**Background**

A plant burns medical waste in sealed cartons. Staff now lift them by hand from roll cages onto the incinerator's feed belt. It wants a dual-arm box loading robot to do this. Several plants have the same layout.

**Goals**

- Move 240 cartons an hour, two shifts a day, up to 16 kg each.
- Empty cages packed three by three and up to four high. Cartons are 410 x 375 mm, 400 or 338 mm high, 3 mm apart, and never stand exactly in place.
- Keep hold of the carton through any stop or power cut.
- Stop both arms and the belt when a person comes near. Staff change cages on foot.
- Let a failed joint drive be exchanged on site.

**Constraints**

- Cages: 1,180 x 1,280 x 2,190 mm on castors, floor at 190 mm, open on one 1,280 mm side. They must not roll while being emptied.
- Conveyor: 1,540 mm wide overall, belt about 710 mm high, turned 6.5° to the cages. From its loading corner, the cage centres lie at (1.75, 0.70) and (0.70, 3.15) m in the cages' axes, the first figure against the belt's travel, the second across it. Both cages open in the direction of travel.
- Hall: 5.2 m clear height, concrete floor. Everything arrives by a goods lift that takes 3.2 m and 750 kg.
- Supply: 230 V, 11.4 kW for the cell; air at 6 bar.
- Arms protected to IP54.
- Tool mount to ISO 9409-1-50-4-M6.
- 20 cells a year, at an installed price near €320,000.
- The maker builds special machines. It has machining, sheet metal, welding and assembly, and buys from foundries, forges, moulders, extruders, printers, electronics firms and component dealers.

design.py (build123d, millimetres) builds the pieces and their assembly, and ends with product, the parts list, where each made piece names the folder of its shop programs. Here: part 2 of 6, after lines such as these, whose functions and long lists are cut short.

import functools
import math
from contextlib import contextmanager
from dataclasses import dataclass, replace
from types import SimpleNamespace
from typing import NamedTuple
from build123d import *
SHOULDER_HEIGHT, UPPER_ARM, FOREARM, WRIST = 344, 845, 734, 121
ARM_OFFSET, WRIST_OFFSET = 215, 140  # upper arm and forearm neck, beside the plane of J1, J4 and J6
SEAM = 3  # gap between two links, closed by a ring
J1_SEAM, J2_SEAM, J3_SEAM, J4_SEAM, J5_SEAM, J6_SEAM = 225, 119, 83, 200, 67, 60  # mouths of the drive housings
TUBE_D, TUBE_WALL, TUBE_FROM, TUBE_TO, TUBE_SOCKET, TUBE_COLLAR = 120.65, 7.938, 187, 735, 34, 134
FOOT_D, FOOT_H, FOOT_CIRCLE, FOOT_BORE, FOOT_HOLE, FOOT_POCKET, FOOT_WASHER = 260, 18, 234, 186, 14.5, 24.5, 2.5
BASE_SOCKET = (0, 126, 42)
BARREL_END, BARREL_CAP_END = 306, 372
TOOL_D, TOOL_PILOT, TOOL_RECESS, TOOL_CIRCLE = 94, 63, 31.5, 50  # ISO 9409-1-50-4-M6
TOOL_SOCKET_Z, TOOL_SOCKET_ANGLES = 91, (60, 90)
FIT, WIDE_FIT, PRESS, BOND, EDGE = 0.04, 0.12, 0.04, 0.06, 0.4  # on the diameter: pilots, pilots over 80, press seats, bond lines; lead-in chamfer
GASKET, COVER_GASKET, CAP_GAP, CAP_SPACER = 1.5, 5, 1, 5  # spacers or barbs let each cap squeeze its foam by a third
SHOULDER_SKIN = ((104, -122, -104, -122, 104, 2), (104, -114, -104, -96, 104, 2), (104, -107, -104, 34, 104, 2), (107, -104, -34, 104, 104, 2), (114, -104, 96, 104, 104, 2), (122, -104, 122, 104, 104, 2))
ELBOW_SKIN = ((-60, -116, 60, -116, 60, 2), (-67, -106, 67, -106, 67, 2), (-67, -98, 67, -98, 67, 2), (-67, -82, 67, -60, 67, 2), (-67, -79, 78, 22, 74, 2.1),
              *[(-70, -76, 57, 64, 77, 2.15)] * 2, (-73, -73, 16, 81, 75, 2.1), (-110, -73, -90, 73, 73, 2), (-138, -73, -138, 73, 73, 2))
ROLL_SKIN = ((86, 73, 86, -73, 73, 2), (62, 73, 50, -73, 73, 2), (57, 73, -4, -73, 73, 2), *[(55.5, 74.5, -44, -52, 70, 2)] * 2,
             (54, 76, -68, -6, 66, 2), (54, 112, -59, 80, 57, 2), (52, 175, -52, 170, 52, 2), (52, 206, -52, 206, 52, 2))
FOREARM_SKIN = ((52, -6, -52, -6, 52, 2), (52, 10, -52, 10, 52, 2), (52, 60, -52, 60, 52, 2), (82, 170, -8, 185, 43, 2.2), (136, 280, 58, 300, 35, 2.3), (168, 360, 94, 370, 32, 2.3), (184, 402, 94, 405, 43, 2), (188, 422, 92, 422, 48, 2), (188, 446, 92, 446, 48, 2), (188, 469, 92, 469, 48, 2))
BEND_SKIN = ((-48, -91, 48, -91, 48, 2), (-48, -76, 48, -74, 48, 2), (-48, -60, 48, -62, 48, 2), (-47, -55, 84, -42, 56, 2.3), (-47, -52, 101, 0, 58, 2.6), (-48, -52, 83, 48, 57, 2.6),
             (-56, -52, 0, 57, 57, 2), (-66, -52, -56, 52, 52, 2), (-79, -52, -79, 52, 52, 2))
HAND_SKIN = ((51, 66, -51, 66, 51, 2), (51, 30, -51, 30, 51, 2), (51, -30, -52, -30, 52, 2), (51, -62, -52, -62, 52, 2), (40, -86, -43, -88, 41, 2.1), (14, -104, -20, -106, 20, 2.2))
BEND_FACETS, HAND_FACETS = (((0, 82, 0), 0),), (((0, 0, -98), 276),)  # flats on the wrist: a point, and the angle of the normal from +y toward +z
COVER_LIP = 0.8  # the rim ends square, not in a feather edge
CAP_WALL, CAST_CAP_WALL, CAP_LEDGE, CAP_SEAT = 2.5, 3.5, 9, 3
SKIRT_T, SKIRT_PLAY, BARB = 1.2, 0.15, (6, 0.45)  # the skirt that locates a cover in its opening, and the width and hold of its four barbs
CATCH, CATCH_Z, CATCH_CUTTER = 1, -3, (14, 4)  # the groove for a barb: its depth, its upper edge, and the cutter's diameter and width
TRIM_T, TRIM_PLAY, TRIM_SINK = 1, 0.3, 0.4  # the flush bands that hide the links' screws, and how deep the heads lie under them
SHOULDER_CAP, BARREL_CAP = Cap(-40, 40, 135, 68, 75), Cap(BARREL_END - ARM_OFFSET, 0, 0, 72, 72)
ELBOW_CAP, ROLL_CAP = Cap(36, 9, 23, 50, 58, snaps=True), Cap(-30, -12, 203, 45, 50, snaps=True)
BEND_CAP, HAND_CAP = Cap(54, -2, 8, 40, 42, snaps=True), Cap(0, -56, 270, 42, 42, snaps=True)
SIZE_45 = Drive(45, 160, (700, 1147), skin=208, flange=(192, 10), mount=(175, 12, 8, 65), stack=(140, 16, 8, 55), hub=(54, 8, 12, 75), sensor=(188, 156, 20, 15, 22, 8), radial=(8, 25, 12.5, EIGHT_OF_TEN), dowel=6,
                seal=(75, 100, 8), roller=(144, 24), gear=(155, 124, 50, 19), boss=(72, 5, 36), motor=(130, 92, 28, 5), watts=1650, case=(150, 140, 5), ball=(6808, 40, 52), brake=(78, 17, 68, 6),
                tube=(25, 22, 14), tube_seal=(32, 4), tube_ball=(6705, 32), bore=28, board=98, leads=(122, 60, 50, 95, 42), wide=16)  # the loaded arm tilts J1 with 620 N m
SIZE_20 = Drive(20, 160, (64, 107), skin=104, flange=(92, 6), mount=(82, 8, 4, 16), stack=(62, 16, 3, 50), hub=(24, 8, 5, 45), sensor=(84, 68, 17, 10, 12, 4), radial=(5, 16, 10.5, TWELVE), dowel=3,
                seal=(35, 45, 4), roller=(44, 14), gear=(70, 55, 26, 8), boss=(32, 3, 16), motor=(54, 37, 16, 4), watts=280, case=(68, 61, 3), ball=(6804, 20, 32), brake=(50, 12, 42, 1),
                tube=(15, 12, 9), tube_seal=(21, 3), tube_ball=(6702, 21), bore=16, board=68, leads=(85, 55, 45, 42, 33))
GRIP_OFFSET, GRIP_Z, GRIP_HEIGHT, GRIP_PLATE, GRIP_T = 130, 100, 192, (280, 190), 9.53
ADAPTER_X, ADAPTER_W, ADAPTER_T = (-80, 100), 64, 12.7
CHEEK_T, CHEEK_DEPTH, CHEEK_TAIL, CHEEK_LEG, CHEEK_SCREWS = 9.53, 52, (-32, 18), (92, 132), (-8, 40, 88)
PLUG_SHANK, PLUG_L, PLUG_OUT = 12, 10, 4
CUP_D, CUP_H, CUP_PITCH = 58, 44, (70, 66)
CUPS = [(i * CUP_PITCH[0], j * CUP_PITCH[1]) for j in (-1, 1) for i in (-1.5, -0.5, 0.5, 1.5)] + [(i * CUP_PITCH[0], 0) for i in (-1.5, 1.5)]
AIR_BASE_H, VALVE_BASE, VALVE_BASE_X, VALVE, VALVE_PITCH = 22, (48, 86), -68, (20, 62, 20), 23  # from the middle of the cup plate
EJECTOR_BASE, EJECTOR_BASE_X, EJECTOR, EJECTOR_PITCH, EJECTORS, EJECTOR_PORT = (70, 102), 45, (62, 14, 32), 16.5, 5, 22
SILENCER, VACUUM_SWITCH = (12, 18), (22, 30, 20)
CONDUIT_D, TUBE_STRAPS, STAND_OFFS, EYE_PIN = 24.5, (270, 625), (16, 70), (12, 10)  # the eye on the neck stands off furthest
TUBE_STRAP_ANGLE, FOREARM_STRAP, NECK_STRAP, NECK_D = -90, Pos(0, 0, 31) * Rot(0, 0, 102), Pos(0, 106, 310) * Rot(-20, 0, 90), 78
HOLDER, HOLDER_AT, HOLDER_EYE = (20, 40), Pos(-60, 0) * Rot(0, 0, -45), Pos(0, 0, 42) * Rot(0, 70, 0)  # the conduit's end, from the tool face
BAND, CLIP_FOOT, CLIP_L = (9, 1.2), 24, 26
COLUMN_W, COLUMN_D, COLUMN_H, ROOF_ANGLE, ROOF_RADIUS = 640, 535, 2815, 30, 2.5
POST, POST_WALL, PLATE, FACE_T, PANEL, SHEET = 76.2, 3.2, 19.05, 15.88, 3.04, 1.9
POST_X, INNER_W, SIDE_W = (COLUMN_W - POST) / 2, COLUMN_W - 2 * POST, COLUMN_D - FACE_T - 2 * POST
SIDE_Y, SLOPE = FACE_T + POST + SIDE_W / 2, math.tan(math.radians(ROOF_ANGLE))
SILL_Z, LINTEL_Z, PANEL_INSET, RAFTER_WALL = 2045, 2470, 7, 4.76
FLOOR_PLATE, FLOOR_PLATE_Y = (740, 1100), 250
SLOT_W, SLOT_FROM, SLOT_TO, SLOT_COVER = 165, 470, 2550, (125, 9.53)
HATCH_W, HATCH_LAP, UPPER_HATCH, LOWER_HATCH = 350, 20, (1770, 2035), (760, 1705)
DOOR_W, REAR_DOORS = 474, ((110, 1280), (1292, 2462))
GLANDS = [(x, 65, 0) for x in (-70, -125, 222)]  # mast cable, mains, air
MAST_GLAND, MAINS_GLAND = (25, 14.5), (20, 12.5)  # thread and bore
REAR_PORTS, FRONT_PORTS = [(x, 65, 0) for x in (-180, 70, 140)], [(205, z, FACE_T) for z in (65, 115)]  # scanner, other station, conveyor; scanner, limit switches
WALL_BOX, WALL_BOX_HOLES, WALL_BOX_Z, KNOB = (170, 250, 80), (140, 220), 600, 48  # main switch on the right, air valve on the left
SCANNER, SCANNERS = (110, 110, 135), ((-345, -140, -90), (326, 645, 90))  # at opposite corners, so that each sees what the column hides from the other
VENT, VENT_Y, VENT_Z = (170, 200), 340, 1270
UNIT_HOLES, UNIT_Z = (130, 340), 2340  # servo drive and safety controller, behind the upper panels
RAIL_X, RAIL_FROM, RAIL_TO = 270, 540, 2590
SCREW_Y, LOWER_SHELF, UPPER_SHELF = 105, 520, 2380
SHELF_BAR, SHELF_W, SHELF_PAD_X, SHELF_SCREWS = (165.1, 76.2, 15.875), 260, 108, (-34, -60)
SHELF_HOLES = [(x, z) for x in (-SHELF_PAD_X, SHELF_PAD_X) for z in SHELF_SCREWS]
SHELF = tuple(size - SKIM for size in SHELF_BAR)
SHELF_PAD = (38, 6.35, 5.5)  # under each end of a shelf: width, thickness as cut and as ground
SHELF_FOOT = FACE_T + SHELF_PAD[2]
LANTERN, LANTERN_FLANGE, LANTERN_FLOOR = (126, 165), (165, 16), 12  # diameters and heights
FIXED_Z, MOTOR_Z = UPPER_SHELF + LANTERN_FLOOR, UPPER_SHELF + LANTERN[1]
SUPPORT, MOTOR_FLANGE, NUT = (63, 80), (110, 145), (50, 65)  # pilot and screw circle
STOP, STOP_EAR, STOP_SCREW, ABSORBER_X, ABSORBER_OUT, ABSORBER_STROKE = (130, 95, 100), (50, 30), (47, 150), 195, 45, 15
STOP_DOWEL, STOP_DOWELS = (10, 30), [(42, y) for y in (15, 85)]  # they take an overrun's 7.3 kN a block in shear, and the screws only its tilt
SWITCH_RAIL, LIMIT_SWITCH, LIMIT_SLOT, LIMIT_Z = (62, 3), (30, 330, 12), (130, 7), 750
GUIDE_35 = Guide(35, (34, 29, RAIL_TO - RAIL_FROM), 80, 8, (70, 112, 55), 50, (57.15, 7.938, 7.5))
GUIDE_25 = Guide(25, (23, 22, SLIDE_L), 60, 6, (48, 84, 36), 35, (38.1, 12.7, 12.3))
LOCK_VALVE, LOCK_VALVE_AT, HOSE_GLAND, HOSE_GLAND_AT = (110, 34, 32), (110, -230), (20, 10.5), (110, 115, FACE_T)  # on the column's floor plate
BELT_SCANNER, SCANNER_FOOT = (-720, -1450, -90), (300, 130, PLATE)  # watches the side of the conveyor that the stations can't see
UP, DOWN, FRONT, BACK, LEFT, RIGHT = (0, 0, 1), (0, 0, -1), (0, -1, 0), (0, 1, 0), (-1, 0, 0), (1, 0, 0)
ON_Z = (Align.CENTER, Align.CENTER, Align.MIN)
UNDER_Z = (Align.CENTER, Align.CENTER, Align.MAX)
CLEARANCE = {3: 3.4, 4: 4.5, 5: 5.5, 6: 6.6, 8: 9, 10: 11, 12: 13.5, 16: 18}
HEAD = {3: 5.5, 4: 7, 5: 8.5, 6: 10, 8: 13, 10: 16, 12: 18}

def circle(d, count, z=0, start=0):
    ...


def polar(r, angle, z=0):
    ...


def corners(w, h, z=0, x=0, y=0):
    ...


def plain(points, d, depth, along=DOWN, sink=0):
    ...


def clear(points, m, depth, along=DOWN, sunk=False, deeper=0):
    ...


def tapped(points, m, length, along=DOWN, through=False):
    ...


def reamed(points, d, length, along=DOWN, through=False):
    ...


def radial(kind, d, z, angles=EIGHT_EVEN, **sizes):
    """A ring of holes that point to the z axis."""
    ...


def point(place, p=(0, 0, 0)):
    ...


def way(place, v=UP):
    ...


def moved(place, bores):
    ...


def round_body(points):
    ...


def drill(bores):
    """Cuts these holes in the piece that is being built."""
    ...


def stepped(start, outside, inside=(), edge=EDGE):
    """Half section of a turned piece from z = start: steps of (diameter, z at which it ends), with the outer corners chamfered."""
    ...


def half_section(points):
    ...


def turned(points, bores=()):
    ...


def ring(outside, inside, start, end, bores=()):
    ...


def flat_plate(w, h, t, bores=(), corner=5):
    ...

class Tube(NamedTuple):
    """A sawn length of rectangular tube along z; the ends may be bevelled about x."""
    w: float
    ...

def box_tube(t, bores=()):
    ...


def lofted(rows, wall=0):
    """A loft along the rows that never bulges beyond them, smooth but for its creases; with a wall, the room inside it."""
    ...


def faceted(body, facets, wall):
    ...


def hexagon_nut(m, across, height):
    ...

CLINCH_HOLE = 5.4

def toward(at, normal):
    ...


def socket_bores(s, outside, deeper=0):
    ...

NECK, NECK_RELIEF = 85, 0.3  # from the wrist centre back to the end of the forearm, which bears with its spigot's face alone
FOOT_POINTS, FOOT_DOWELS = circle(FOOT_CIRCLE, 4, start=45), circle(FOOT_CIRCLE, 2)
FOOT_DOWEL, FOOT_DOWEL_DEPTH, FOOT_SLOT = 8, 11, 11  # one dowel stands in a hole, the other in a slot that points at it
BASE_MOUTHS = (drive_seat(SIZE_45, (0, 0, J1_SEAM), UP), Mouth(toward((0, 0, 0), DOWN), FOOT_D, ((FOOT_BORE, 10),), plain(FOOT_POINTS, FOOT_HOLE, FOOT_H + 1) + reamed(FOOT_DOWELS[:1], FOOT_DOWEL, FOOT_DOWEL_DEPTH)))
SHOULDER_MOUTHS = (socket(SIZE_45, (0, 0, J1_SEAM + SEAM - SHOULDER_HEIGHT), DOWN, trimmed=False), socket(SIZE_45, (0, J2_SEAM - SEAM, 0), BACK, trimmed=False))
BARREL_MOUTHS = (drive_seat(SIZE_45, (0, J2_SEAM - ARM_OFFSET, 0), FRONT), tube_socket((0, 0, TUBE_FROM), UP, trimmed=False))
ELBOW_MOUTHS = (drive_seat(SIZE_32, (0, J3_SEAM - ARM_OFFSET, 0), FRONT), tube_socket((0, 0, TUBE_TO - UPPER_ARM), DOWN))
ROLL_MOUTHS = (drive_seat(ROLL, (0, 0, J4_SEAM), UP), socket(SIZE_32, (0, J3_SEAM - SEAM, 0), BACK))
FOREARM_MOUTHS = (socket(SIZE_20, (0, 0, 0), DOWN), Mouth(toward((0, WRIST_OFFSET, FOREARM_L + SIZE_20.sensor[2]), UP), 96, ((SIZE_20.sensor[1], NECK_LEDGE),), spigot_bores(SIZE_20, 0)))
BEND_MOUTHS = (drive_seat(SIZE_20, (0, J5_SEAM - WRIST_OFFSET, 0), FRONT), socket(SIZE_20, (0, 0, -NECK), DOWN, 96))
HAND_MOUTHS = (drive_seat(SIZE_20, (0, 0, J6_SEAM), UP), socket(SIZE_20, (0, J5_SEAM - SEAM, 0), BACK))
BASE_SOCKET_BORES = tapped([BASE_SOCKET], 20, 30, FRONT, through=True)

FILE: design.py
def disc(place, d, start, end):
    return place * Solid.make_cylinder(d / 2, end - start, Plane.XY.offset(start))


def cap_opening(cap, start, end):
    plane = cap.plane.offset(start)
    return Solid.extrude(Face(Wire([Edge.make_ellipse(cap.wide, cap.long, plane)])), plane.z_dir * (end - start))


def cap_bores(cap):
    return moved(cap.plane.location, tapped(cap.screws, 3, 6))


def cored(room, mouths, cap=None):
    """The room inside a casting, less the ledges that stay at its openings."""
    for m in mouths:
        room = room - disc(m.place, m.outside + 20, -m.steps[-1][1], 30)
    return room - disc(cap.plane.location, 400, -CAP_LEDGE, 150) if cap else room


def recessed(skin, m):
    """A skin with the seat of a mouth's trim band cast into it."""
    r, (start, stop) = m.outside / 2 - TRIM_T, m.trim
    start = start or -10
    return skin - m.place * round_body([(r, -start), (r + 4, 1 - start), (r + 4, -stop - 1), (r, -stop)])


def trim_band(m):
    """A strip, rolled hot to an open ring."""
    with BuildPart() as band:
        with BuildSketch(Plane.XY.offset(-m.trim[0] - TRIM_PLAY)):
            Circle(m.outside / 2)
            Circle(m.outside / 2 - TRIM_T, mode=Mode.SUBTRACT)
            Rectangle(m.outside, 2 * TRIM_PLAY, align=(Align.MIN, Align.CENTER), mode=Mode.SUBTRACT)
        extrude(amount=m.trim[0] - m.trim[1] + 2 * TRIM_PLAY)
    return band.part


@functools.cache
def catch():
    """What is milled out of an opening's wall for one barb."""
    d, width = CATCH_CUTTER
    with BuildPart() as groove:
        with BuildSketch(Plane.XY.offset(CATCH_Z)), Locations((CATCH - d / 2, 0)):
            SlotCenterToCenter(BARB[0], d, rotation=90)
        extrude(amount=-width)
    return groove.part


def machined(skin, room, mouths, cap=None):
    """A hollow casting with its openings faced, bored and drilled."""
    with BuildPart() as casting:
        add(skin)
        for m in mouths:
            add(disc(m.place, m.outside + 20, 0, 30), mode=Mode.SUBTRACT)
        if cap:
            add(disc(cap.plane.location, 400, 0, 150), mode=Mode.SUBTRACT)
            add(cap_opening(cap, -CAP_LEDGE - 1, 1), mode=Mode.SUBTRACT)
        for m in mouths:
            tops = [0] + [depth for _, depth in m.steps]
            wall = [p for (d, depth), top in zip(m.steps, tops) for p in ((d / 2, -top), (d / 2, -depth))]
            lead_in = [(0, 1), (wall[0][0] + 1.5, 1), (wall[0][0], -0.5)]
            add(m.place * round_body(lead_in + wall[1:-1] + [(wall[-1][0], wall[-1][1] - 1), (0, wall[-1][1] - 1)]), mode=Mode.SUBTRACT)
        add(cored(room, mouths, cap), mode=Mode.SUBTRACT)
        for place in cap.barbs if cap else []:
            add(cap.plane.location * place * catch(), mode=Mode.SUBTRACT)
        drill([b for m in mouths for b in moved(m.place, m.bores)] + (cap_bores(cap) if cap else []))
    return casting.part


def cap_room(room, cap, below):
    """The room under a cap, less its three bosses."""
    bosses = [cap.plane.location * Pos(x, y, -5) * Solid.make_cone(5.5, 8, 100) for x, y, _ in cap.screws]
    return (room & disc(cap.plane.location, 400, -below, 150)).cut(*bosses)


def cap_holes(cap):
    """Counterbores, and the screw holes under them."""
    return plain([(x, y, CAP_SEAT + 62) for x, y, _ in cap.screws], 6.4, 62), clear([(x, y, CAP_SEAT) for x, y, _ in cap.screws], 3, CAP_SEAT)


def cap_shell(skin, room, cap):
    """A cap, lying on its rim."""
    flat = cap.plane.location.inverse()
    with BuildPart() as shell:
        add(flat * (skin & disc(cap.plane.location, 400, 0, 150)))
        add(flat * cap_room(room, cap, 1), mode=Mode.SUBTRACT)
        for bores in cap_holes(cap):
            drill(bores)
    return shell.part


@functools.cache
def barb():
    """It leads in at 25 degrees, and its back, at 55 to the pull, bears on the edge of the groove."""
    (width, hold), root = BARB, -SKIRT_PLAY - SKIRT_T / 2
    with BuildPart() as nose:
        extrude(half_section([(root, CATCH_Z - 0.7 * root), (hold, CATCH_Z - 0.7 * hold), (hold, CATCH_Z - 0.8), (root, CATCH_Z - 3.4)]), amount=width / 2, both=True)
    return nose.part


def cover_shell(body, cap):
    """A cover that carries the skin of its housing on, flush and without screws. Its z starts at the housing's face."""
    flat = cap.plane.location.inverse()
    with BuildPart() as cover:
        add(flat * body())
        add(flat * body(CAP_WALL), mode=Mode.SUBTRACT)
        split(bisect_by=Plane.XY.offset(CAP_GAP + COVER_LIP))
        extrude(cover.faces().filter_by(Plane.XY).sort_by(Axis.Z)[0], COVER_LIP)
        with BuildSketch(Plane.XY.offset(CATCH_Z - 3.5), mode=Mode.PRIVATE) as skirt:
            for inset, mode in ((SKIRT_PLAY, Mode.ADD), (SKIRT_PLAY + SKIRT_T, Mode.SUBTRACT)):
                Ellipse(cap.wide - inset, cap.long - inset, mode=mode)
        add(extrude(skirt.sketch, 100, mode=Mode.PRIVATE) & (flat * body(CAP_WALL / 2)))
        add([place * barb() for place in cap.barbs])
    return cover.part


def arcs_through(points):
    with BuildSketch() as outline:
        with BuildLine():
            for k in range(0, len(points), 2):
                ThreePointArc(*(points * 2)[k:k + 3])
        make_face()
    return outline.sketch


def cap_gasket(skin, cap):
    """Lies on the housing's face, just inside the skin"""
    rays = [Vector(p) for p in circle(2, 24)]
    reach = lambda ray: max(cap.plane.to_local_coords(p).dot(ray) for p, _ in skin.find_intersection_points(Axis(cap.plane.origin, way(cap.plane.location, ray))))
    with BuildPart() as gasket:
        with BuildSketch():
            add(arcs_through([ray * round(reach(ray) - 0.3, 1) for ray in rays]))
            if cap.snaps:
                add(arcs_through([ray * round(reach(ray) - COVER_GASKET, 1) for ray in rays]), mode=Mode.SUBTRACT)
            else:
                add(arcs_through([(cap.wide * x, cap.long * y) for x, y, _ in circle(2, 8, start=45)]), mode=Mode.SUBTRACT)
                with Locations(*cap.screws):
                    Circle(CAP_SPACER / 2, mode=Mode.SUBTRACT)
        extrude(amount=GASKET)
    return gasket.part


def make_cap_spacer():
    return turned(stepped(0, [(CAP_SPACER, CAP_GAP)], [(3.2, CAP_GAP)], edge=0))


def base_skin():
    r = SIZE_45.skin / 2
    with BuildPart() as skin:
        with BuildSketch(Plane.YZ):
            with BuildLine():
                Polyline((-r, 120), (-r, J1_SEAM + 6), (0, J1_SEAM + 6), (0, -6), (-FOOT_D / 2, -6), (-FOOT_D / 2, 12))
                Bezier((-FOOT_D / 2, 12), (-r, 45), (-r, 120))
            make_face()
        revolve(axis=Axis.Z)
        with BuildSketch(Plane(BASE_SOCKET, z_dir=BACK)):
            Circle(18)
        extrude(amount=-30)
    return skin.part


def base_room():
    return disc(Location(), SIZE_45.skin - 14, 0, J1_SEAM)


def foot_slot():
    with BuildSketch(Plane(BASE_MOUTHS[1].place)) as slot, Locations(FOOT_DOWELS[1]):
        SlotOverall(FOOT_SLOT, FOOT_DOWEL)
    return slot.sketch


def make_arm_base():
    with BuildPart() as base:
        add(machined(base_skin(), base_room(), BASE_MOUTHS))
        extrude(foot_slot(), -FOOT_DOWEL_DEPTH, mode=Mode.SUBTRACT)
        with Locations(*[(x, y, FOOT_H) for x, y, _ in FOOT_POINTS]):
            Cylinder(FOOT_POCKET / 2, 120, align=ON_Z, mode=Mode.SUBTRACT)
        drill(BASE_SOCKET_BORES)
    return base.part


def shoulder_body(wall=0):
    return lofted(SHOULDER_SKIN, wall)


@functools.cache
def barrel_body(wall=0):
    """The drum round J2, blended into the neck that takes the tube."""
    r, start, end = SIZE_45.skin / 2 - wall, J2_SEAM - ARM_OFFSET - 6, BARREL_CAP_END - ARM_OFFSET - wall
    with BuildPart() as body:
        with BuildSketch(Plane.YZ) as outline:
            with BuildLine():
                Polyline((end, 20 - r), (end, 0), (start, 0), (start, -r))
                TangentArc((start, -r), (end, 20 - r), tangent=(1, 0))
            make_face()
            fillet(outline.vertices().group_by(Axis.X)[-1].sort_by(Axis.Y)[0], 30 - wall)
        revolve(axis=Axis.Y)
        neck = ((77, 20, -77, 20, 90, 2), (74, 90, -74, 90, 76, 2), (67, 135, -67, 135, 67, 2), (67, 160, -67, 160, 67, 2), (67, TUBE_FROM + 6, -67, TUBE_FROM + 6, 67, 2))
        add(lofted(neck, wall))
    return body.part


def link_body(rows, mouth, wall, facets=()):
    body = faceted(lofted(rows, wall), facets, wall)
    return body if wall else recessed(body, mouth)


def elbow_body(wall=0):
    return link_body(ELBOW_SKIN, ELBOW_MOUTHS[1], wall)


def roll_body(wall=0):
    return link_body(ROLL_SKIN, ROLL_MOUTHS[1], wall)


def forearm_body(wall=0):
    return link_body(FOREARM_SKIN, FOREARM_MOUTHS[0], wall)


def bend_body(wall=0):
    return link_body(BEND_SKIN, BEND_MOUTHS[1], wall, BEND_FACETS)


def hand_body(wall=0):
    m, drum = HAND_MOUTHS[1], faceted(lofted(HAND_SKIN, wall), HAND_FACETS, wall)
    if wall:
        return drum + disc(m.place, 72, -50, 0)
    return drum + recessed(m.place * round_body([(0, 6), (m.outside / 2, 6), (m.outside / 2, -24), (44, -60), (0, -60)]), m)


WALLS = {"shoulder": 8, "barrel": 7, "elbow": 6, "roll": 6, "forearm": 5.5, "bend": 5.5, "hand": 5}


def make_shoulder():
    return machined(shoulder_body(), shoulder_body(WALLS["shoulder"]), SHOULDER_MOUTHS, SHOULDER_CAP)


def make_shoulder_cap():
    return cap_shell(shoulder_body(), shoulder_body(CAST_CAP_WALL), SHOULDER_CAP)


def make_shoulder_gasket():
    return cap_gasket(shoulder_body(), SHOULDER_CAP)


def make_barrel():
    return machined(barrel_body(), barrel_body(WALLS["barrel"]), BARREL_MOUTHS, BARREL_CAP)


def make_barrel_cap():
    return cap_shell(barrel_body(), barrel_body(CAST_CAP_WALL), BARREL_CAP)


def make_barrel_gasket():
    return cap_gasket(barrel_body(), BARREL_CAP)


def make_elbow():
    return machined(elbow_body(), elbow_body(WALLS["elbow"]), ELBOW_MOUTHS, ELBOW_CAP)


def make_elbow_cap():
    return cover_shell(elbow_body, ELBOW_CAP)


def make_elbow_gasket():
    return cap_gasket(elbow_body(), ELBOW_CAP)


def make_roll_housing():
    return machined(roll_body(), roll_body(WALLS["roll"]), ROLL_MOUTHS, ROLL_CAP)


def make_roll_cap():
    return cover_shell(roll_body, ROLL_CAP)


def make_roll_gasket():
    return cap_gasket(roll_body(), ROLL_CAP)


def make_forearm():
    with BuildPart() as forearm:
        add(machined(forearm_body(), forearm_body(WALLS["forearm"]), FOREARM_MOUTHS))
        with BuildSketch(Plane(FOREARM_MOUTHS[1].place)):
            Circle(60)
            Circle(SIZE_20.spigot / 2, mode=Mode.SUBTRACT)
        extrude(amount=-SIZE_20.sensor[2] - NECK_RELIEF, mode=Mode.SUBTRACT)
    return forearm.part


def make_bend_housing():
    return machined(bend_body(), bend_body(WALLS["bend"]), BEND_MOUTHS, BEND_CAP)


def make_bend_cap():
    return cover_shell(bend_body, BEND_CAP)


def make_bend_gasket():
    return cap_gasket(bend_body(), BEND_CAP)


def make_hand_housing():
    return machined(hand_body(), hand_body(WALLS["hand"]), HAND_MOUTHS, HAND_CAP)


def make_hand_cap():
    return cover_shell(hand_body, HAND_CAP)


def make_hand_gasket():
    return cap_gasket(hand_body(), HAND_CAP)


def make_elbow_trim():
    return trim_band(ELBOW_MOUTHS[1])


def make_roll_trim():
    return trim_band(ROLL_MOUTHS[1])


def make_forearm_trim():
    return trim_band(FOREARM_MOUTHS[0])


def make_bend_trim():
    return trim_band(BEND_MOUTHS[1])


HAND_SCALLOP = (SIZE_20.skin / 2, J5_SEAM - SEAM)  # the hand's trim clears the drum of J6: its radius, and its distance from the mouth


def make_hand_trim():
    with BuildPart() as band:
        add(trim_band(HAND_MOUTHS[1]))
        with Locations((0, 0, -HAND_SCALLOP[1])):
            Cylinder(HAND_SCALLOP[0], 2 * SIZE_20.skin, rotation=(90, 0, 0), mode=Mode.SUBTRACT)
    return band.part


TUBE_L = TUBE_TO - TUBE_FROM + 2 * TUBE_SOCKET
TUBE_BORES = [b for z in (TUBE_SOCKET / 2, TUBE_L - TUBE_SOCKET / 2) for b in radial(tapped, TUBE_D, z, m=6, length=TUBE_WALL + 1, through=True)]


def make_arm_tube():
    with BuildPart() as tube:
        with BuildSketch():
            Circle(TUBE_D / 2)
            Circle(TUBE_D / 2 - TUBE_WALL, mode=Mode.SUBTRACT)
        extrude(amount=TUBE_L)
        drill(TUBE_BORES)
    return tube.part


TOOL_FROM = J6_SEAM + SEAM
TOOL_POINTS, TOOL_DOWEL = circle(TOOL_CIRCLE, 4, start=45), (TOOL_CIRCLE / 2, 0, 0)
TOOL_FLANGE_SECTION = stepped(TOOL_FROM, [(TOOL_D, WRIST - 7), (TOOL_PILOT - FIT, WRIST)], [(SIZE_20.sensor[0], TOOL_FROM + SIZE_20.sensor[2]), (SIZE_20.sensor[1], WRIST - 16), (0, WRIST - 6), (TOOL_RECESS, WRIST)], edge=0.8)
TOOL_FLANGE_BORES = (moved(toward((0, 0, TOOL_FROM), DOWN), socket_bores(SIZE_20, TOOL_D)) + moved(Pos(0, 0, WRIST), tapped(TOOL_POINTS, 6, 10) + reamed([TOOL_DOWEL], 6, 7))
                     + radial(tapped, TOOL_D, TOOL_SOCKET_Z, TOOL_SOCKET_ANGLES, m=10, length=14, through=True))


def make_tool_flange():
    return turned(TOOL_FLANGE_SECTION, TOOL_FLANGE_BORES)


def make_tool_socket():
    return turned(stepped(-14, [(10, 0), (13, 3), (9, 8)]))


def make_base_socket():
    return turned(stepped(-30, [(20, 0), (28, 4), (23, 18)]))


def tie_band(d):
    """Round a link of this diameter, and over the foot of its clip."""
    r = d / 2 + 0.05
    corner = Vector(r + 2, CLIP_FOOT / 2)
    leaves = math.degrees(math.atan2(corner.Y, corner.X) + math.acos(r / corner.length))
    with BuildPart() as band:
        with BuildSketch():
            with BuildLine():
                Polyline(polar(r, leaves), corner, (corner.X, -corner.Y), polar(r, -leaves))
                ThreePointArc(polar(r, -leaves), (-r, 0), polar(r, leaves))
            inside = make_face()
            offset(amount=BAND[1])
            add(inside, mode=Mode.SUBTRACT)
        extrude(amount=BAND[0] / 2, both=True)
    return band.part


def conduit_clip(d, link, band, height):
    """A saddle under the band, and a post that takes the eye's pin."""
    with BuildPart() as clip:
        with Locations((d / 2 + 2, 0, 0)):
            Box(18, CLIP_FOOT, CLIP_L)
        with BuildSketch(Plane.YZ.offset(d / 2 + 6)):
            RectangleRounded(CLIP_FOOT + 10, CLIP_L + 8, 8)
        extrude(amount=height - 6, taper=3)
        drill(plain([(d / 2 + height, 0, 0)], EYE_PIN[0], EYE_PIN[1] + 1, LEFT))
        add([link, band], mode=Mode.SUBTRACT)
    return clip.part


EYE_FOOT = CONDUIT_D / 2 + 7


def make_clip_eye():
    """Grips the conduit's ribs. The fitter turns it to the lie of the loop, and presses its serrated pin home."""
    with BuildPart() as eye:
        Cylinder(CONDUIT_D / 2 + 5, CLIP_L)
        with Locations(Plane.YZ.offset(-EYE_FOOT)):
            Cylinder(CLIP_FOOT / 2 - 1, EYE_FOOT, align=ON_Z)
            Cylinder(EYE_PIN[0] / 2 + 0.05, EYE_PIN[1], align=UNDER_Z)
        Cylinder(CONDUIT_D / 2, CLIP_L, mode=Mode.SUBTRACT)
    return eye.part


def make_tube_band():
    return tie_band(TUBE_D)


def make_tube_clip():
    return conduit_clip(TUBE_D, disc(Location(), TUBE_D + 0.3, -CLIP_L, CLIP_L), make_tube_band(), STAND_OFFS[0])


def make_forearm_band():
    return tie_band(SIZE_20.skin)


def make_forearm_clip():
    return conduit_clip(SIZE_20.skin, FOREARM_STRAP.inverse() * forearm_body(-0.08), make_forearm_band(), STAND_OFFS[0])


def make_neck_band():
    with BuildPart() as band:
        for t, mode in ((BAND[1], Mode.ADD), (0, Mode.SUBTRACT)):
            add((NECK_STRAP.inverse() * forearm_body(-0.08 - t)) & disc(Location(), 2 * NECK_D, -BAND[0] / 2, BAND[0] / 2), mode=mode)
            Box(NECK_D / 2 + 3 + t, CLIP_FOOT + 2 * t, BAND[0], align=(Align.MIN, Align.CENTER, Align.CENTER), mode=mode)
    return band.part


def make_neck_clip():
    return conduit_clip(NECK_D, NECK_STRAP.inverse() * forearm_body(-0.08), make_neck_band(), STAND_OFFS[1])


# ================================================================ gripper: its z runs from the tool face toward the carton
HOLDER_SCREWS = [(0, y, 0) for y in (-12, 12)]
HOLDER_BORES = tapped(HOLDER_SCREWS, 5, 14, UP)
ADAPTER_BORES = (clear([(x, y, ADAPTER_T) for x, y, _ in TOOL_POINTS], 6, ADAPTER_T) + moved(HOLDER_AT * Pos(0, 0, ADAPTER_T), clear(HOLDER_SCREWS, 5, ADAPTER_T))
                 + reamed([(*TOOL_DOWEL[:2], ADAPTER_T)], 6, ADAPTER_T, through=True) + reamed([(0, 0, ADAPTER_T)], PLUG_SHANK, ADAPTER_T, through=True)
                 + [b for side in (-1, 1) for b in tapped([(x, side * ADAPTER_W / 2, ADAPTER_T / 2) for x in CHEEK_SCREWS], 5, 12, (0, -side, 0))])
PILOT_PLUG_SECTION = stepped(PLUG_L, [(PLUG_SHANK + PRESS, 0), (TOOL_RECESS - FIT, -PLUG_OUT)], edge=0.6)
LEG_SCREWS = (CHEEK_LEG[0] + 7, CHEEK_LEG[1] - 7)
CHEEK_BORES = clear([(x, ADAPTER_T / 2, CHEEK_T) for x in CHEEK_SCREWS], 5, CHEEK_T) + tapped([(x, GRIP_Z, CHEEK_T / 2) for x in LEG_SCREWS], 5, 12, FRONT)
LEG_HOLES = [(x - GRIP_OFFSET, side * (ADAPTER_W + CHEEK_T) / 2, GRIP_T) for x in LEG_SCREWS for side in (-1, 1)]
AIR_BASES = ((VALVE_BASE, VALVE_BASE_X), (EJECTOR_BASE, EJECTOR_BASE_X))


def air_base_holes(size, z, x=0):
    return [(x, side * (size[1] / 2 - 6), z) for side in (-1, 1)]


CUP_PLATE_BORES = (clear(LEG_HOLES, 5, GRIP_T) + moved(Pos(0, 0, GRIP_T), clear(CUPS, 12, GRIP_T))
                   + tapped([p for size, x in AIR_BASES for p in air_base_holes(size, GRIP_T, x)], 4, GRIP_T, through=True))


def make_gripper_adapter():
    """The top of the bracket. It mates with the ISO 9409-1-50-4-M6 flange."""
    with BuildPart() as adapter:
        with BuildSketch(), Locations((sum(ADAPTER_X) / 2, 0)):
            RectangleRounded(ADAPTER_X[1] - ADAPTER_X[0], ADAPTER_W, 4)
        extrude(amount=ADAPTER_T)
        drill(ADAPTER_BORES)
    return adapter.part


def make_gripper_cheek():
    """A side of the bracket: an arm from under the flange, and a leg that stands in the middle of the cup plate."""
    (tail, full), (back, front), bevel = CHEEK_TAIL, CHEEK_LEG, 26
    with BuildPart() as cheek:
        with BuildSketch() as outline:
            Polygon((tail, 0), (front - bevel, 0), (front, bevel), (front, GRIP_Z), (back, GRIP_Z), (back, CHEEK_DEPTH), (full, CHEEK_DEPTH), (tail, ADAPTER_T), align=None)
            fillet(outline.vertices().filter_by_position(Axis.Y, 0, CHEEK_DEPTH), 6)
        extrude(amount=CHEEK_T)
        drill(CHEEK_BORES)
    return cheek.part


def make_pilot_plug():
    """Centres the adapter in the 31.5 recess of the flange."""
    return turned(PILOT_PLUG_SECTION)


def make_conduit_holder():
    """Grips the ribs at the conduit's end, so that the hose's fitting takes no pull."""
    (t, w), eye = HOLDER, Pos(0, 0, -ADAPTER_T) * HOLDER_EYE
    with BuildPart() as holder:
        Box(t, w - 4, eye.position.Z, align=ON_Z)
        with Locations(eye):
            Cylinder(w / 2, t)
            Cylinder(CONDUIT_D / 2, 2 * t, mode=Mode.SUBTRACT)
        drill(HOLDER_BORES)
    return holder.part


def make_cup_plate():
    return flat_plate(*GRIP_PLATE, GRIP_T, CUP_PLATE_BORES, 14)


STEM_L, STEM_BACK = GRIP_HEIGHT - GRIP_Z - GRIP_T - CUP_H, 36


def make_cup_stem():
    """From its shoulder on the plate: a push-in port and the M12 shank behind, the barbed nipple for the cup in front."""
    with BuildPart() as stem:
        revolve(half_section(stepped(-STEM_BACK, [(10, -26), (12, 0), (16, STEM_L), (13, STEM_L + 11), (14, STEM_L + 13)], [(4, STEM_L + 13)], edge=0)), Axis.Z)
        with BuildSketch():
            RegularPolygon(11, 6, major_radius=False)
            Circle(2, mode=Mode.SUBTRACT)
        extrude(amount=14)
    return stem.part


def make_suction_cup():
    r, neck = CUP_D / 2, 6.25  # the neck is stretched over the nipple of 13
    return turned([(neck, 0), (14, 0), (16, 8), (r - 1, 17), (r, 20), (r - 1, 23), (19, 30), (19, 33), (r, CUP_H - 1), (r, CUP_H), (r - 2, CUP_H), (16, 34), (16, 29), (r - 4, 20), (14, 11), (neck, 11)])


def make_stem_nut():
    with BuildPart() as nut:
        add(hexagon_nut(12, 18, 10.8))
        revolve(half_section([(6, 10.8), (8.45, 10.8), (8.45, 13), (7.2, 14.4), (6, 14.4)]), Axis.Z)
    return nut.part


def air_base(size, bores=[]):
    return flat_plate(*size, AIR_BASE_H, clear(air_base_holes(size, AIR_BASE_H), 4, AIR_BASE_H) + bores, 2)


VALVE_PLACES, VALVE_SCREWS = [Pos(side * VALVE_PITCH / 2, 0, AIR_BASE_H) for side in (-1, 1)], [(5 * side, 24 * side, VALVE[2]) for side in (-1, 1)]
VALVE_PIN, VALVE_PINS = (1.5, 5), [(-4, y, 0) for y in (22, 26)]  # the coil's two contacts, which plug into the sub-base
VALVE_BASE_BORES = [b for place in VALVE_PLACES for b in moved(place * Pos(0, 0, -VALVE[2]), tapped(VALVE_SCREWS, 3, 12)) + moved(place, plain(VALVE_PINS, VALVE_PIN[0], VALVE_PIN[1] + 1))]


def make_valve_base():
    return air_base(VALVE_BASE, VALVE_BASE_BORES)


def make_solenoid_valve():
    """Spool housing, pilot and coil in a row, with the manual override on top."""
    w, length, h = VALVE
    with BuildPart() as valve:
        Box(w, length, h, align=ON_Z)
        chamfer(valve.edges().group_by(Axis.Z)[-1], 1.5)
        with Locations((0, length / 6, h)):
            Box(w, 5, h / 2, mode=Mode.SUBTRACT)
        with Locations((0, -length / 4, h)):
            Cylinder(3, 2, align=ON_Z)
        with Locations(*VALVE_PINS):
            Cylinder(VALVE_PIN[0] / 2, VALVE_PIN[1], align=UNDER_Z)
        drill(clear(VALVE_SCREWS, 3, h))
    return valve.part


def make_ejector_base():
    return air_base(EJECTOR_BASE)


def make_ejector():
    """One slice of the bank, with a port for each of its two cups."""
    length, w, h = EJECTOR
    with BuildPart() as ejector:
        Box(length, w, h - 5, align=ON_Z)
        fillet(ejector.edges().filter_by(Axis.Z), 2)
        with GridLocations(2 * EJECTOR_PORT, 0, 2, 1):
            Cylinder(w / 2 - 1.5, h, align=ON_Z)
    return ejector.part

def make_silencer():
    return turned(stepped(0, [(SILENCER[0] - 4, 3), SILENCER], edge=1))


def make_vacuum_switch():
    with BuildPart() as switch:
        Box(*VACUUM_SWITCH, align=ON_Z)
        chamfer(switch.edges().group_by(Axis.Z)[-1], 2)
        with Locations((0, VACUUM_SWITCH[1] / 2, VACUUM_SWITCH[2] / 2)):  # display
            Box(VACUUM_SWITCH[0] - 6, 1, 9, mode=Mode.SUBTRACT)
    return switch.part


# ================================================================ column: its face plate looks toward -y
FRAME_H = COLUMN_H - SHEET
ROOF_BEND = FACE_T + POST
ROOF_L = (COLUMN_D - ROOF_BEND) / math.cos(math.radians(ROOF_ANGLE))
FRONT_POST = Tube(POST, POST, POST_WALL, FRAME_H - PLATE - 1)
REAR_POST = Tube(POST, POST, POST_WALL, FRAME_H - PLATE - (SIDE_W + POST / 2) * SLOPE, end=-ROOF_ANGLE)
RAFTER = Tube(POST, POST, RAFTER_WALL, SIDE_W / math.cos(math.radians(ROOF_ANGLE)), ROOF_ANGLE, ROOF_ANGLE)
SILL, LINTEL = Tube(POST, POST, POST_WALL, SIDE_W), Tube(POST, POST, POST_WALL, INNER_W)
ON_ROOF = Pos(0, ROOF_BEND, FRAME_H) * Rot(-ROOF_ANGLE, 0, 0)
ROOF_SCREWS, CABLE_EXIT, CABLE_HOLE = (90, 380), (FACE_T + POST / 2, 1620), 30
FRONT_POST_BORES = plain([(-POST / 2, 0, CABLE_EXIT[1] - PLATE)], CABLE_HOLE, POST, RIGHT)
RAFTER_BORES = tapped([(0, -POST / 2, s - POST / 2 * SLOPE) for s in ROOF_SCREWS], 4, RAFTER_WALL + 1, BACK, through=True)
CONTROLLER, CONTROLLER_Y, CONTROLLER_HOLES = (340, 280, 400), 230, (366, 220)
ANCHORS = corners(FLOOR_PLATE[0] - 70, FLOOR_PLATE[1] - 70, PLATE)
EARTH_SCREW = (0, COLUMN_D - FLOOR_PLATE_Y - 45, PLATE)
SCANNER_HOLES, SCANNER_ANCHORS = [(x, 0, 0) for x in (-68, 68)], [(x, 0, PLATE) for x in (-115, 115)]
SCANNER_THREADS = moved(Pos(0, 0, PLATE), tapped(SCANNER_HOLES, 6, PLATE, through=True))
SCANNER_FOOT_BORES = clear(SCANNER_ANCHORS, 16, PLATE) + SCANNER_THREADS
LOCK_VALVE_HOLES = [(x, 0, 0) for x in (-30, 30)]
FLOOR_PLATE_BORES = (clear(ANCHORS, 16, PLATE) + tapped(corners(*CONTROLLER_HOLES, PLATE, 0, CONTROLLER_Y - FLOOR_PLATE_Y) + [EARTH_SCREW], 6, PLATE, through=True)
                     + [b for x, y, angle in SCANNERS for b in moved(Pos(x, y - FLOOR_PLATE_Y) * Rot(0, 0, angle), SCANNER_THREADS)]
                     + moved(Pos(LOCK_VALVE_AT[0], LOCK_VALVE_AT[1] - FLOOR_PLATE_Y, PLATE), tapped(LOCK_VALVE_HOLES, 6, PLATE, through=True)))
UPRIGHT = Rot(90, 0, 0)  # stands a flat piece up: its y becomes z, and its thickness grows toward -y


def make_floor_plate():
    return flat_plate(*FLOOR_PLATE, PLATE, FLOOR_PLATE_BORES, 20)


def make_scanner_foot():
    return flat_plate(*SCANNER_FOOT, SCANNER_FOOT_BORES, 20)


def make_front_post():
    return box_tube(FRONT_POST, FRONT_POST_BORES)


def make_rear_post():
    return box_tube(REAR_POST)


def make_rafter():
    return box_tube(RAFTER, RAFTER_BORES)


def make_sill():
    return box_tube(SILL)


def make_lintel():
    return box_tube(LINTEL)


def rail_holes(g):
    count = int((g.rail[2] - 40) // g.pitch) + 1
    return [(k - (count - 1) / 2) * g.pitch for k in range(count)]


RAIL_Z = (RAIL_FROM + RAIL_TO) / 2
STOP_HOLES = [(RAIL_X - ABSORBER_X, y) for y in (25, 75)]
SWITCH_RAIL_HOLES = [(0, y, 0) for y in range(-1000, 1001, 500)]
ON_EDGE = Plane((COLUMN_W / 2, RAIL_Z, FACE_T / 2), x_dir=DOWN, z_dir=RIGHT).location  # of the face plate
RAIL_THREADS = tapped([(x, RAIL_Z + z, FACE_T) for x in (-RAIL_X, RAIL_X) for z in rail_holes(GUIDE_35)], 8, FACE_T, through=True)
FACE_PLATE_BORES = (tapped([(x, z, FACE_T) for x in (-RAIL_X, RAIL_X) for _, y in STOP_HOLES for z in (RAIL_TO + y, RAIL_FROM - y)], 10, FACE_T, through=True)
                    + reamed([(side * (ABSORBER_X + x), z, FACE_T) for side in (-1, 1) for x, y in STOP_DOWELS for z in (RAIL_TO + y, RAIL_FROM - y)], STOP_DOWEL[0], FACE_T, through=True)
                    + tapped([(x, shelf + z, FACE_T) for shelf in (LOWER_SHELF, UPPER_SHELF) for x, z in SHELF_HOLES], 10, FACE_T, through=True)
                    + plain([(side * (COLUMN_W / 2 - 30), FRAME_H - 45, FACE_T) for side in (-1, 1)], 10, FACE_T)
                    + tapped([*FRONT_PORTS, HOSE_GLAND_AT], 20, FACE_T, through=True) + moved(ON_EDGE, tapped(SWITCH_RAIL_HOLES, 5, 10)))


def make_face_plate():
    with BuildPart() as plate:
        with BuildSketch():
            with Locations((0, (FRAME_H + PLATE) / 2)):
                RectangleRounded(COLUMN_W, FRAME_H - PLATE, 3)
            with Locations((0, (SLOT_FROM + SLOT_TO) / 2)):
                RectangleRounded(SLOT_W, SLOT_TO - SLOT_FROM, 10, mode=Mode.SUBTRACT)
        extrude(amount=FACE_T)
        drill(FACE_PLATE_BORES + RAIL_THREADS)
    return plate.part


def make_switch_rail():
    with BuildPart() as piece:
        with Locations((6, 0, 0)):
            Box(SWITCH_RAIL[0], RAIL_TO - RAIL_FROM, SWITCH_RAIL[1], align=(Align.MAX, Align.CENTER, Align.MIN))
        drill(clear(SWITCH_RAIL_HOLES, 5, SWITCH_RAIL[1], UP))
    return piece.part


def make_limit_switch():
    """Senses the lift's blocks as they pass."""
    with BuildPart() as switch:
        with BuildSketch():
            RectangleRounded(*LIMIT_SWITCH[:2], 3)
            with GridLocations(0, LIMIT_SWITCH[1] / 2, 1, 2):
                SlotOverall(*LIMIT_SLOT, rotation=90, mode=Mode.SUBTRACT)
        extrude(amount=LIMIT_SWITCH[2])
    return switch.part


SLOT_COVER_HOLES = [(x, -34) for x in (-40, 40)]
SLOT_COVER_BORES = clear([(x, shelf + z, SLOT_COVER[1]) for shelf in (LOWER_SHELF, UPPER_SHELF) for x, z in SLOT_COVER_HOLES], 6, SLOT_COVER[1])


def make_slot_cover():
    """Keeps hands off the ball screw; the nut bracket reaches round it."""
    with BuildPart() as cover:
        with BuildSketch():
            with Locations((0, (SLOT_FROM + SLOT_TO) / 2)):
                RectangleRounded(SLOT_COVER[0], SLOT_TO - SLOT_FROM - 4, 5)
        extrude(amount=SLOT_COVER[1])
        drill(SLOT_COVER_BORES)
    return cover.part


def folded(line, t, radius):
    """The section of a bent sheet, from the middle line of its thickness."""
    with BuildSketch() as section:
        with BuildLine():
            FilletPolyline(*line, radius=radius + t / 2)
        trace(line_width=t)
    return section.sketch


ROOF_LINE = [(0, SHEET / 2), (ROOF_BEND + SHEET / 2 * math.tan(math.radians(ROOF_ANGLE / 2)), SHEET / 2), tuple(point(Pos(0, 0, -FRAME_H) * ON_ROOF, (0, ROOF_L, SHEET / 2)))[1:]]
ROOF_BORES = moved(Pos(0, 0, -FRAME_H) * ON_ROOF, plain([(x, s, SHEET) for x in (-POST_X, POST_X) for s in ROOF_SCREWS], 5, SHEET))


def strip(line, t, radius, width, bores):
    """A strip bent about x."""
    with BuildPart() as piece:
        extrude(Plane.YZ * folded(line, t, radius), amount=width / 2, both=True)
        drill(bores)
    return piece.part


def make_roof():
    return strip(ROOF_LINE, SHEET, ROOF_RADIUS, COLUMN_W - 8, ROOF_BORES)


def hatch_holes(span, w=HATCH_W, z=0):
    return corners(w - HATCH_LAP, span[1] - span[0] - HATCH_LAP, z, 0, sum(span) / 2)


SIDE_NUTS, REAR_NUTS = [p for span in (UPPER_HATCH, LOWER_HATCH) for p in hatch_holes(span)], [p for span in REAR_DOORS for p in hatch_holes(span, DOOR_W)]
SIDE_SHEET_BORES = plain(SIDE_NUTS, CLINCH_HOLE, PANEL, UP) + plain([(0, WALL_BOX_Z, 0)], KNOB + 2, PANEL, UP) + clear(corners(*WALL_BOX_HOLES, y=WALL_BOX_Z), 5, PANEL, UP)
REAR_SHEET_BORES = plain(REAR_NUTS, CLINCH_HOLE, PANEL, UP) + plain(GLANDS[:1], MAST_GLAND[0] + 0.5, PANEL, UP) + plain(GLANDS[1:] + REAR_PORTS, 20.5, PANEL, UP)


def wall_sheet(width, top, hatch_w, spans, bores):
    with BuildPart() as sheet:
        with BuildSketch():
            with Locations((0, (top + PLATE) / 2)):
                Rectangle(width, top - PLATE)
            for low, high in spans:
                with Locations((0, (low + high) / 2)):
                    RectangleRounded(hatch_w - 2 * HATCH_LAP, high - low - 2 * HATCH_LAP, 10, mode=Mode.SUBTRACT)
        extrude(amount=PANEL)
        drill(bores)
    return sheet.part


def make_side_sheet():
    return wall_sheet(SIDE_W, SILL_Z, HATCH_W, (UPPER_HATCH, LOWER_HATCH), SIDE_SHEET_BORES)


def make_rear_sheet():
    return wall_sheet(INNER_W, LINTEL_Z, DOOR_W, REAR_DOORS, REAR_SHEET_BORES)


class Hatch(NamedTuple):
    span: tuple
    w: float
    handles: list  # x, height, angle


HANDLE_L, HANDLE_H, HANDLE_D = 128, 36, 10
HANDLE_FEET = [(x, 0, 0) for x in (-HANDLE_L / 2, HANDLE_L / 2)]
DROP_HATCH = Hatch(UPPER_HATCH, HATCH_W, [(0, UPPER_HATCH[0] + 42, 0)])
LIFT_HATCH = Hatch(UPPER_HATCH, HATCH_W, [(x, sum(UPPER_HATCH) / 2, 90) for x in (-142, 142)])
VENT_HATCH = Hatch(LOWER_HATCH, HATCH_W, [(0, LOWER_HATCH[1] - 34, 0)])
REAR_DOOR = Hatch(REAR_DOORS[1], DOOR_W, [(0, REAR_DOORS[1][1] - 240, 0)])
VENT_X = SIDE_Y - VENT_Y


def hatch(h, vent=False):
    with BuildPart() as cover:
        with BuildSketch():
            with Locations((0, sum(h.span) / 2)):
                RectangleRounded(h.w, h.span[1] - h.span[0], 4)
            with Locations(*hatch_holes(h.span, h.w)):
                Circle(CLEARANCE[4] / 2, mode=Mode.SUBTRACT)
            with Locations(*[point(Pos(x, y) * Rot(0, 0, a), foot) for x, y, a in h.handles for foot in HANDLE_FEET]):
                Circle(CLEARANCE[5] / 2, mode=Mode.SUBTRACT)
            if vent:
                with Locations((VENT_X, VENT_Z)):
                    RectangleRounded(VENT[0] - 24, VENT[1] - 24, 3, mode=Mode.SUBTRACT)
        extrude(amount=SHEET)
    return cover.part


def make_drop_hatch():
    return hatch(DROP_HATCH)


def make_lift_hatch():
    return hatch(LIFT_HATCH)


def make_vent_hatch():
    return hatch(VENT_HATCH, vent=True)


def make_rear_door():
    return hatch(REAR_DOOR)


HANDLE_BORES = tapped(HANDLE_FEET, 5, 11, UP)


def make_handle():
    with BuildPart() as handle:
        with BuildLine(Plane.XZ) as bow:
            FilletPolyline((-HANDLE_L / 2, 0), (-HANDLE_L / 2, HANDLE_H), (HANDLE_L / 2, HANDLE_H), (HANDLE_L / 2, 0), radius=16)
        with BuildSketch(Plane(HANDLE_FEET[0])):
            Circle(HANDLE_D / 2)
        sweep(path=bow.line)
        drill(HANDLE_BORES)
    return handle.part


def make_vent():
    """A louvred filter grille, whose two barbs catch behind the hatch."""
    with BuildPart() as vent:
        with BuildSketch():
            RectangleRounded(*VENT, 6)
        extrude(amount=10)
        with BuildSketch():
            RectangleRounded(VENT[0] - 24.2, VENT[1] - 24.2, 3)
        extrude(amount=-14)
        with Locations((0, 0, -SHEET)):
            Box(20, VENT[1] - 23, 2, align=UNDER_Z)
        with Locations((0, 0, -0.5)):
            Box(VENT[0] - 27, VENT[1] - 27, 14, align=UNDER_Z, mode=Mode.SUBTRACT)
        with Locations((0, 0, 5)), GridLocations(0, 15, 1, 11):
            Box(VENT[0] - 34, 7, 24, rotation=(30, 0, 0), mode=Mode.SUBTRACT)
    return vent.part


UPPER_PANEL_BORES = clear(corners(*UNIT_HOLES, SHEET, SIDE_Y + 30, UNIT_Z), 5, SHEET)


def make_upper_panel():
    front, rear, top = ROOF_BEND - 25, COLUMN_D - POST + 25, FRAME_H - 55
    with BuildPart() as panel:
        with BuildSketch():
            Polygon((front, SILL_Z + 50), (rear, SILL_Z + 50), (rear, LINTEL_Z - 3), (rear - 28, LINTEL_Z - 3), (rear - 28, top - (SIDE_W - 3) * SLOPE), (ROOF_BEND, top), (front, top), align=None)
        extrude(amount=SHEET)
        drill(UPPER_PANEL_BORES)
    return panel.part


UNIT, UNIT_BORES = (160, 370, 80), tapped(corners(*UNIT_HOLES), 5, 11, UP)


def make_servo_drive():
    return flat_plate(*UNIT, UNIT_BORES)


def make_safety_controller():
    return flat_plate(*UNIT, UNIT_BORES)


WALL_BOX_BORES = tapped(corners(*WALL_BOX_HOLES), 5, 10, UP)


def wall_box():
    """Inside a side sheet, with its lockable knob standing through it"""
    with BuildPart() as box:
        add(flat_plate(*WALL_BOX, WALL_BOX_BORES))
        Cylinder(KNOB / 2, PANEL + 5, align=UNDER_Z)
        Box(10, KNOB - 4, PANEL + 22, align=UNDER_Z)
    return box.part


def make_mains_box():
    return wall_box()


def make_air_unit():
    return wall_box()


def make_scanner():
    """Watches the floor over 275 degrees"""
    w, d, h = SCANNER
    with BuildPart() as scanner:
        add(flat_plate(w + 46, 40, 5, clear(SCANNER_HOLES, 6, 5, UP)))
        add(flat_plate(w, d, h - 55, corner=15))
        revolve(half_section([(0, h - 55), (36, h - 55), (48, h - 10), (48, h), (0, h)]), Axis.Z)
    return scanner.part


def make_arm_controller():
    with BuildPart() as controller:
        Box(*CONTROLLER, align=ON_Z)
        Box(CONTROLLER_HOLES[0] + 22, CONTROLLER[1], 3, align=ON_Z)
        drill(clear(corners(*CONTROLLER_HOLES, 3), 6, 3))
    return controller.part


# ================================================================ lift
def rail(g):
    """Along y, standing on z = 0."""
    w, h, length = g.rail
    with BuildPart() as piece:
        Box(w, length, h, align=ON_Z)
        with Locations((-w / 2, 0, 0.55 * h), (w / 2, 0, 0.55 * h)):
            Box(5, length, 0.3 * h, mode=Mode.SUBTRACT)
        with Locations(*[(0, y, h) for y in rail_holes(g)]):
            CounterBoreHole(CLEARANCE[g.thread] / 2, HEAD[g.thread] / 2 + 0.5, 1.5 * g.thread)
    return piece.part


def pad_bores(g):
    """The lift's screws pass through their pad into the face plate."""
    points, seat = [(0, y, g.pad[2]) for y in rail_holes(g)], g.pad[2]
    return clear(points, g.thread, seat) if g is GUIDE_35 else tapped(points, g.thread, seat, through=True)


def rail_pad(g):
    """Welded on as a flat bar. The weldment is straightened, and the seats of a pair are ground in one set-up; they stay free of paint."""
    w, _, seat = g.pad
    with BuildPart() as pad:
        Box(w, g.rail[2], seat, align=ON_Z)
        drill(pad_bores(g))
    return pad.part


def make_lift_pad():
    return rail_pad(GUIDE_35)


def make_slide_pad():
    return rail_pad(GUIDE_25)


def block_bores(g):
    return tapped(corners(g.holes, g.holes, g.block[2]), g.thread, g.thread + 4)


def block(g):
    (w, h, _), (wide, length, high) = g.rail, g.block
    with BuildPart() as piece:
        with Locations((0, 0, high)):
            Box(wide, length - 24, high - 6, align=UNDER_Z)
        with Locations((0, 0, high - 2)):
            Box(wide - 2, length, high - 9, align=UNDER_Z)
        Box(w + 0.1, length, h + 0.05, align=ON_Z, mode=Mode.SUBTRACT)
        with Locations((-w / 2, 0, 0.55 * h), (w / 2, 0, 0.55 * h)):
            Box(4.9, length, 0.3 * h - 0.1)
        drill(block_bores(g))
    return piece.part


def make_lift_rail():
    return rail(GUIDE_35)


def make_lift_block():
    return block(GUIDE_35)


def make_slide_rail():
    return rail(GUIDE_25)


def make_slide_block():
    return block(GUIDE_25)


def flange_points(size, z=0, y=0):
    return [(px, py + y, z) for px, py, _ in circle(size[1], 4, start=45)]


SHELF_Y = SCREW_Y - SHELF_FOOT
SHELF_PAD_BORES = clear([(0, -z, SHELF_PAD[2]) for z in SHELF_SCREWS], 10, SHELF_PAD[2])
SHELF_FOOT_BORES = clear([(x, 0, -z) for x, z in SHELF_HOLES], 10, SHELF[2], BACK) + tapped([(x, 0, -z) for x, z in SLOT_COVER_HOLES], 6, SHELF[2], BACK, through=True)
SHELF_BORES = tapped(flange_points(SUPPORT, y=SHELF_Y), 8, SHELF[2], UP, through=True)


def make_shelf_pad():
    """Clamped behind the face plate, and ground to fit, so that the screw stands parallel to the rails"""
    with BuildPart() as pad:
        with BuildSketch():
            RectangleRounded(SHELF_PAD[0], SHELF[1], 3, align=(Align.CENTER, Align.MIN))
        extrude(amount=SHELF_PAD[2])
        drill(SHELF_PAD_BORES)
    return pad.part


def make_bearing_shelf():
    """A length of angle behind the slot, faced square, with the seat of a screw support"""
    deep, high, t = SHELF
    with BuildPart() as piece:
        with BuildSketch(Plane.YZ):
            Polygon((0, 0), (deep, 0), (deep, t), (t, t), (t, high), (0, high), align=None)
        extrude(amount=SHELF_W / 2, both=True)
        with Locations((0, SHELF_Y, 0)):
            Hole(SUPPORT[0] / 2, t)
        drill(SHELF_BORES + SHELF_FOOT_BORES)
    return piece.part


SUPPORT_T, SUPPORT_L, SCREW_END, MOTOR_SHAFT, SHAFT_KEY = 15, 30, 20, (22, 55), (25, 6, 3.5)  # key to DIN 6885 A: length, width, depth in the shaft
HUB, JAW_GAP, SPIDER_T = (55, 30), 18, 14  # jaw coupling, size 24
SHAFT_END = MOTOR_Z - MOTOR_SHAFT[1]
SCREW_TOP = SHAFT_END - JAW_GAP
HUB_SCREW = (19, -9, -HUB[1] / 2)
HUB_BORES = tapped([(HUB_SCREW[0], 1, HUB_SCREW[2])], 6, 24, BACK, through=True)
LANTERN_SECTION = stepped(0, [(LANTERN[0], LANTERN[1] - LANTERN_FLANGE[1]), (LANTERN_FLANGE[0], LANTERN[1])], [(SUPPORT[0], LANTERN_FLOOR), (MOTOR_FLANGE[0], LANTERN[1])])
LANTERN_BORES = (clear(flange_points(SUPPORT), 8, LANTERN_FLOOR, UP) + tapped(flange_points(MOTOR_FLANGE, LANTERN[1]), 8, LANTERN_FLANGE[1], through=True)
                 + plain([(-HUB_SCREW[0], LANTERN[0] / 2, SCREW_TOP + HUB_SCREW[2] - UPPER_SHELF)], 16, 18, FRONT))  # the key reaches the coupling's screw


def make_motor_lantern():
    """Bored in one chucking for the pilots of both the motor and the fixed bearing"""
    return turned(LANTERN_SECTION, LANTERN_BORES)


def make_shaft_key():
    with BuildPart() as key:
        with BuildSketch():
            SlotOverall(*SHAFT_KEY[:2])
        extrude(amount=SHAFT_KEY[1])
    return key.part


def key_place(d, z):
    return Plane((SHAFT_KEY[2] - d / 2, 0, z), x_dir=UP, z_dir=LEFT).location


SCREW_KEY, MOTOR_KEY = key_place(SCREW_END, SCREW_TOP - HUB[1] / 2), key_place(MOTOR_SHAFT[0], HUB[1] / 2 - MOTOR_SHAFT[1])


def keyed_shaft(section, key):
    with BuildPart() as shaft:
        revolve(half_section(section), Axis.Z)
        add(key * make_shaft_key(), mode=Mode.SUBTRACT)
    return shaft.part


def screw_support(collar):
    with BuildPart() as support:
        revolve(half_section(stepped(-SUPPORT_L, [(SUPPORT[0] - FIT, 1), (44, collar)], [(25.04, collar)])), Axis.Z)
        with BuildSketch():
            RectangleRounded(79, 79, 10)
            Circle(15, mode=Mode.SUBTRACT)
        extrude(amount=SUPPORT_T)
        drill(clear(flange_points(SUPPORT, SUPPORT_T), 8, SUPPORT_T))
    return support.part


def make_fixed_support():
    return screw_support(27)


def make_floating_support():
    return screw_support(SUPPORT_T + 2)


def make_ball_screw():
    return keyed_shaft(stepped(LOWER_SHELF - SUPPORT_L, [(25, LOWER_SHELF + SUPPORT_T + 4), (32, FIXED_Z - SUPPORT_L - 0.02), (25, FIXED_Z + 48), (SCREW_END, SCREW_TOP)], edge=1), SCREW_KEY)


def make_screw_locknut():
    return ring(40, 25, 0, 18)


NUT_FLANGE = 14


def make_ball_nut():
    return turned(stepped(-NUT_FLANGE, [(80, 0), (NUT[0] - FIT, 76)], [(32.06, 76)]), clear(flange_points(NUT), 8, NUT_FLANGE))


def jaws(start, count):
    inner, outer = HUB[0] / 4, HUB[0] / 2
    with BuildSketch() as sketch:
        for angle in (start + k * 360 / count for k in range(count)):
            Polygon(*[polar(r, angle + side)[:2] for r, side in ((inner, -15), (2 * outer, -15), (2 * outer, 15), (inner, 15))], align=None)
        Circle(outer, mode=Mode.INTERSECT)
    return sketch.sketch


def make_coupling_hub(bore):
    with BuildPart() as hub:
        revolve(half_section(stepped(-HUB[1], [(HUB[0], 0)], [(bore, 0)], edge=0)), Axis.Z)
        with Locations((HUB[0] / 2, 0, 0)):
            Box(HUB[0], 2, HUB[1], align=UNDER_Z, mode=Mode.SUBTRACT)
        Box(bore / 2 + 2.8, SHAFT_KEY[1], HUB[1], align=(Align.MAX, Align.CENTER, Align.MAX), mode=Mode.SUBTRACT)
        extrude(jaws(22.5, 4), amount=(JAW_GAP + SPIDER_T) / 2)
        drill(plain([HUB_SCREW], 11, 20, FRONT) + clear([HUB_SCREW], 6, 9, BACK) + HUB_BORES)
    return hub.part


def make_coupling_spider():
    with BuildPart() as spider:
        with BuildSketch():
            Circle(HUB[0] / 2 - 0.5)
            Circle(HUB[0] / 6, mode=Mode.SUBTRACT)
            add(jaws(22.5, 8), mode=Mode.SUBTRACT)
        extrude(amount=SPIDER_T / 2, both=True)
        with PolarLocations(0.4 * HUB[0], 4, start_angle=45):
            Cylinder(1.5, JAW_GAP)
    return spider.part


MOTOR_W, MOTOR_L = 130, 205


def make_lift_motor():
    with BuildPart() as motor:
        with BuildSketch():
            RectangleRounded(MOTOR_W, MOTOR_W, 10)
        extrude(amount=SUPPORT_T)
        with BuildSketch():
            RegularPolygon(MOTOR_W / 2 - 1, 8, major_radius=False, rotation=22.5)
        extrude(amount=MOTOR_L - 35)
        Cylinder(48, MOTOR_L, align=ON_Z)
        Cylinder((MOTOR_FLANGE[0] - FIT) / 2, 6, align=UNDER_Z)
        revolve(half_section(stepped(-6, [(22.06, 20), (50.2, 140.1)], edge=0)), Axis.Z, mode=Mode.SUBTRACT)
        drill(clear(flange_points(MOTOR_FLANGE, SUPPORT_T), 8, SUPPORT_T))
    return motor.part
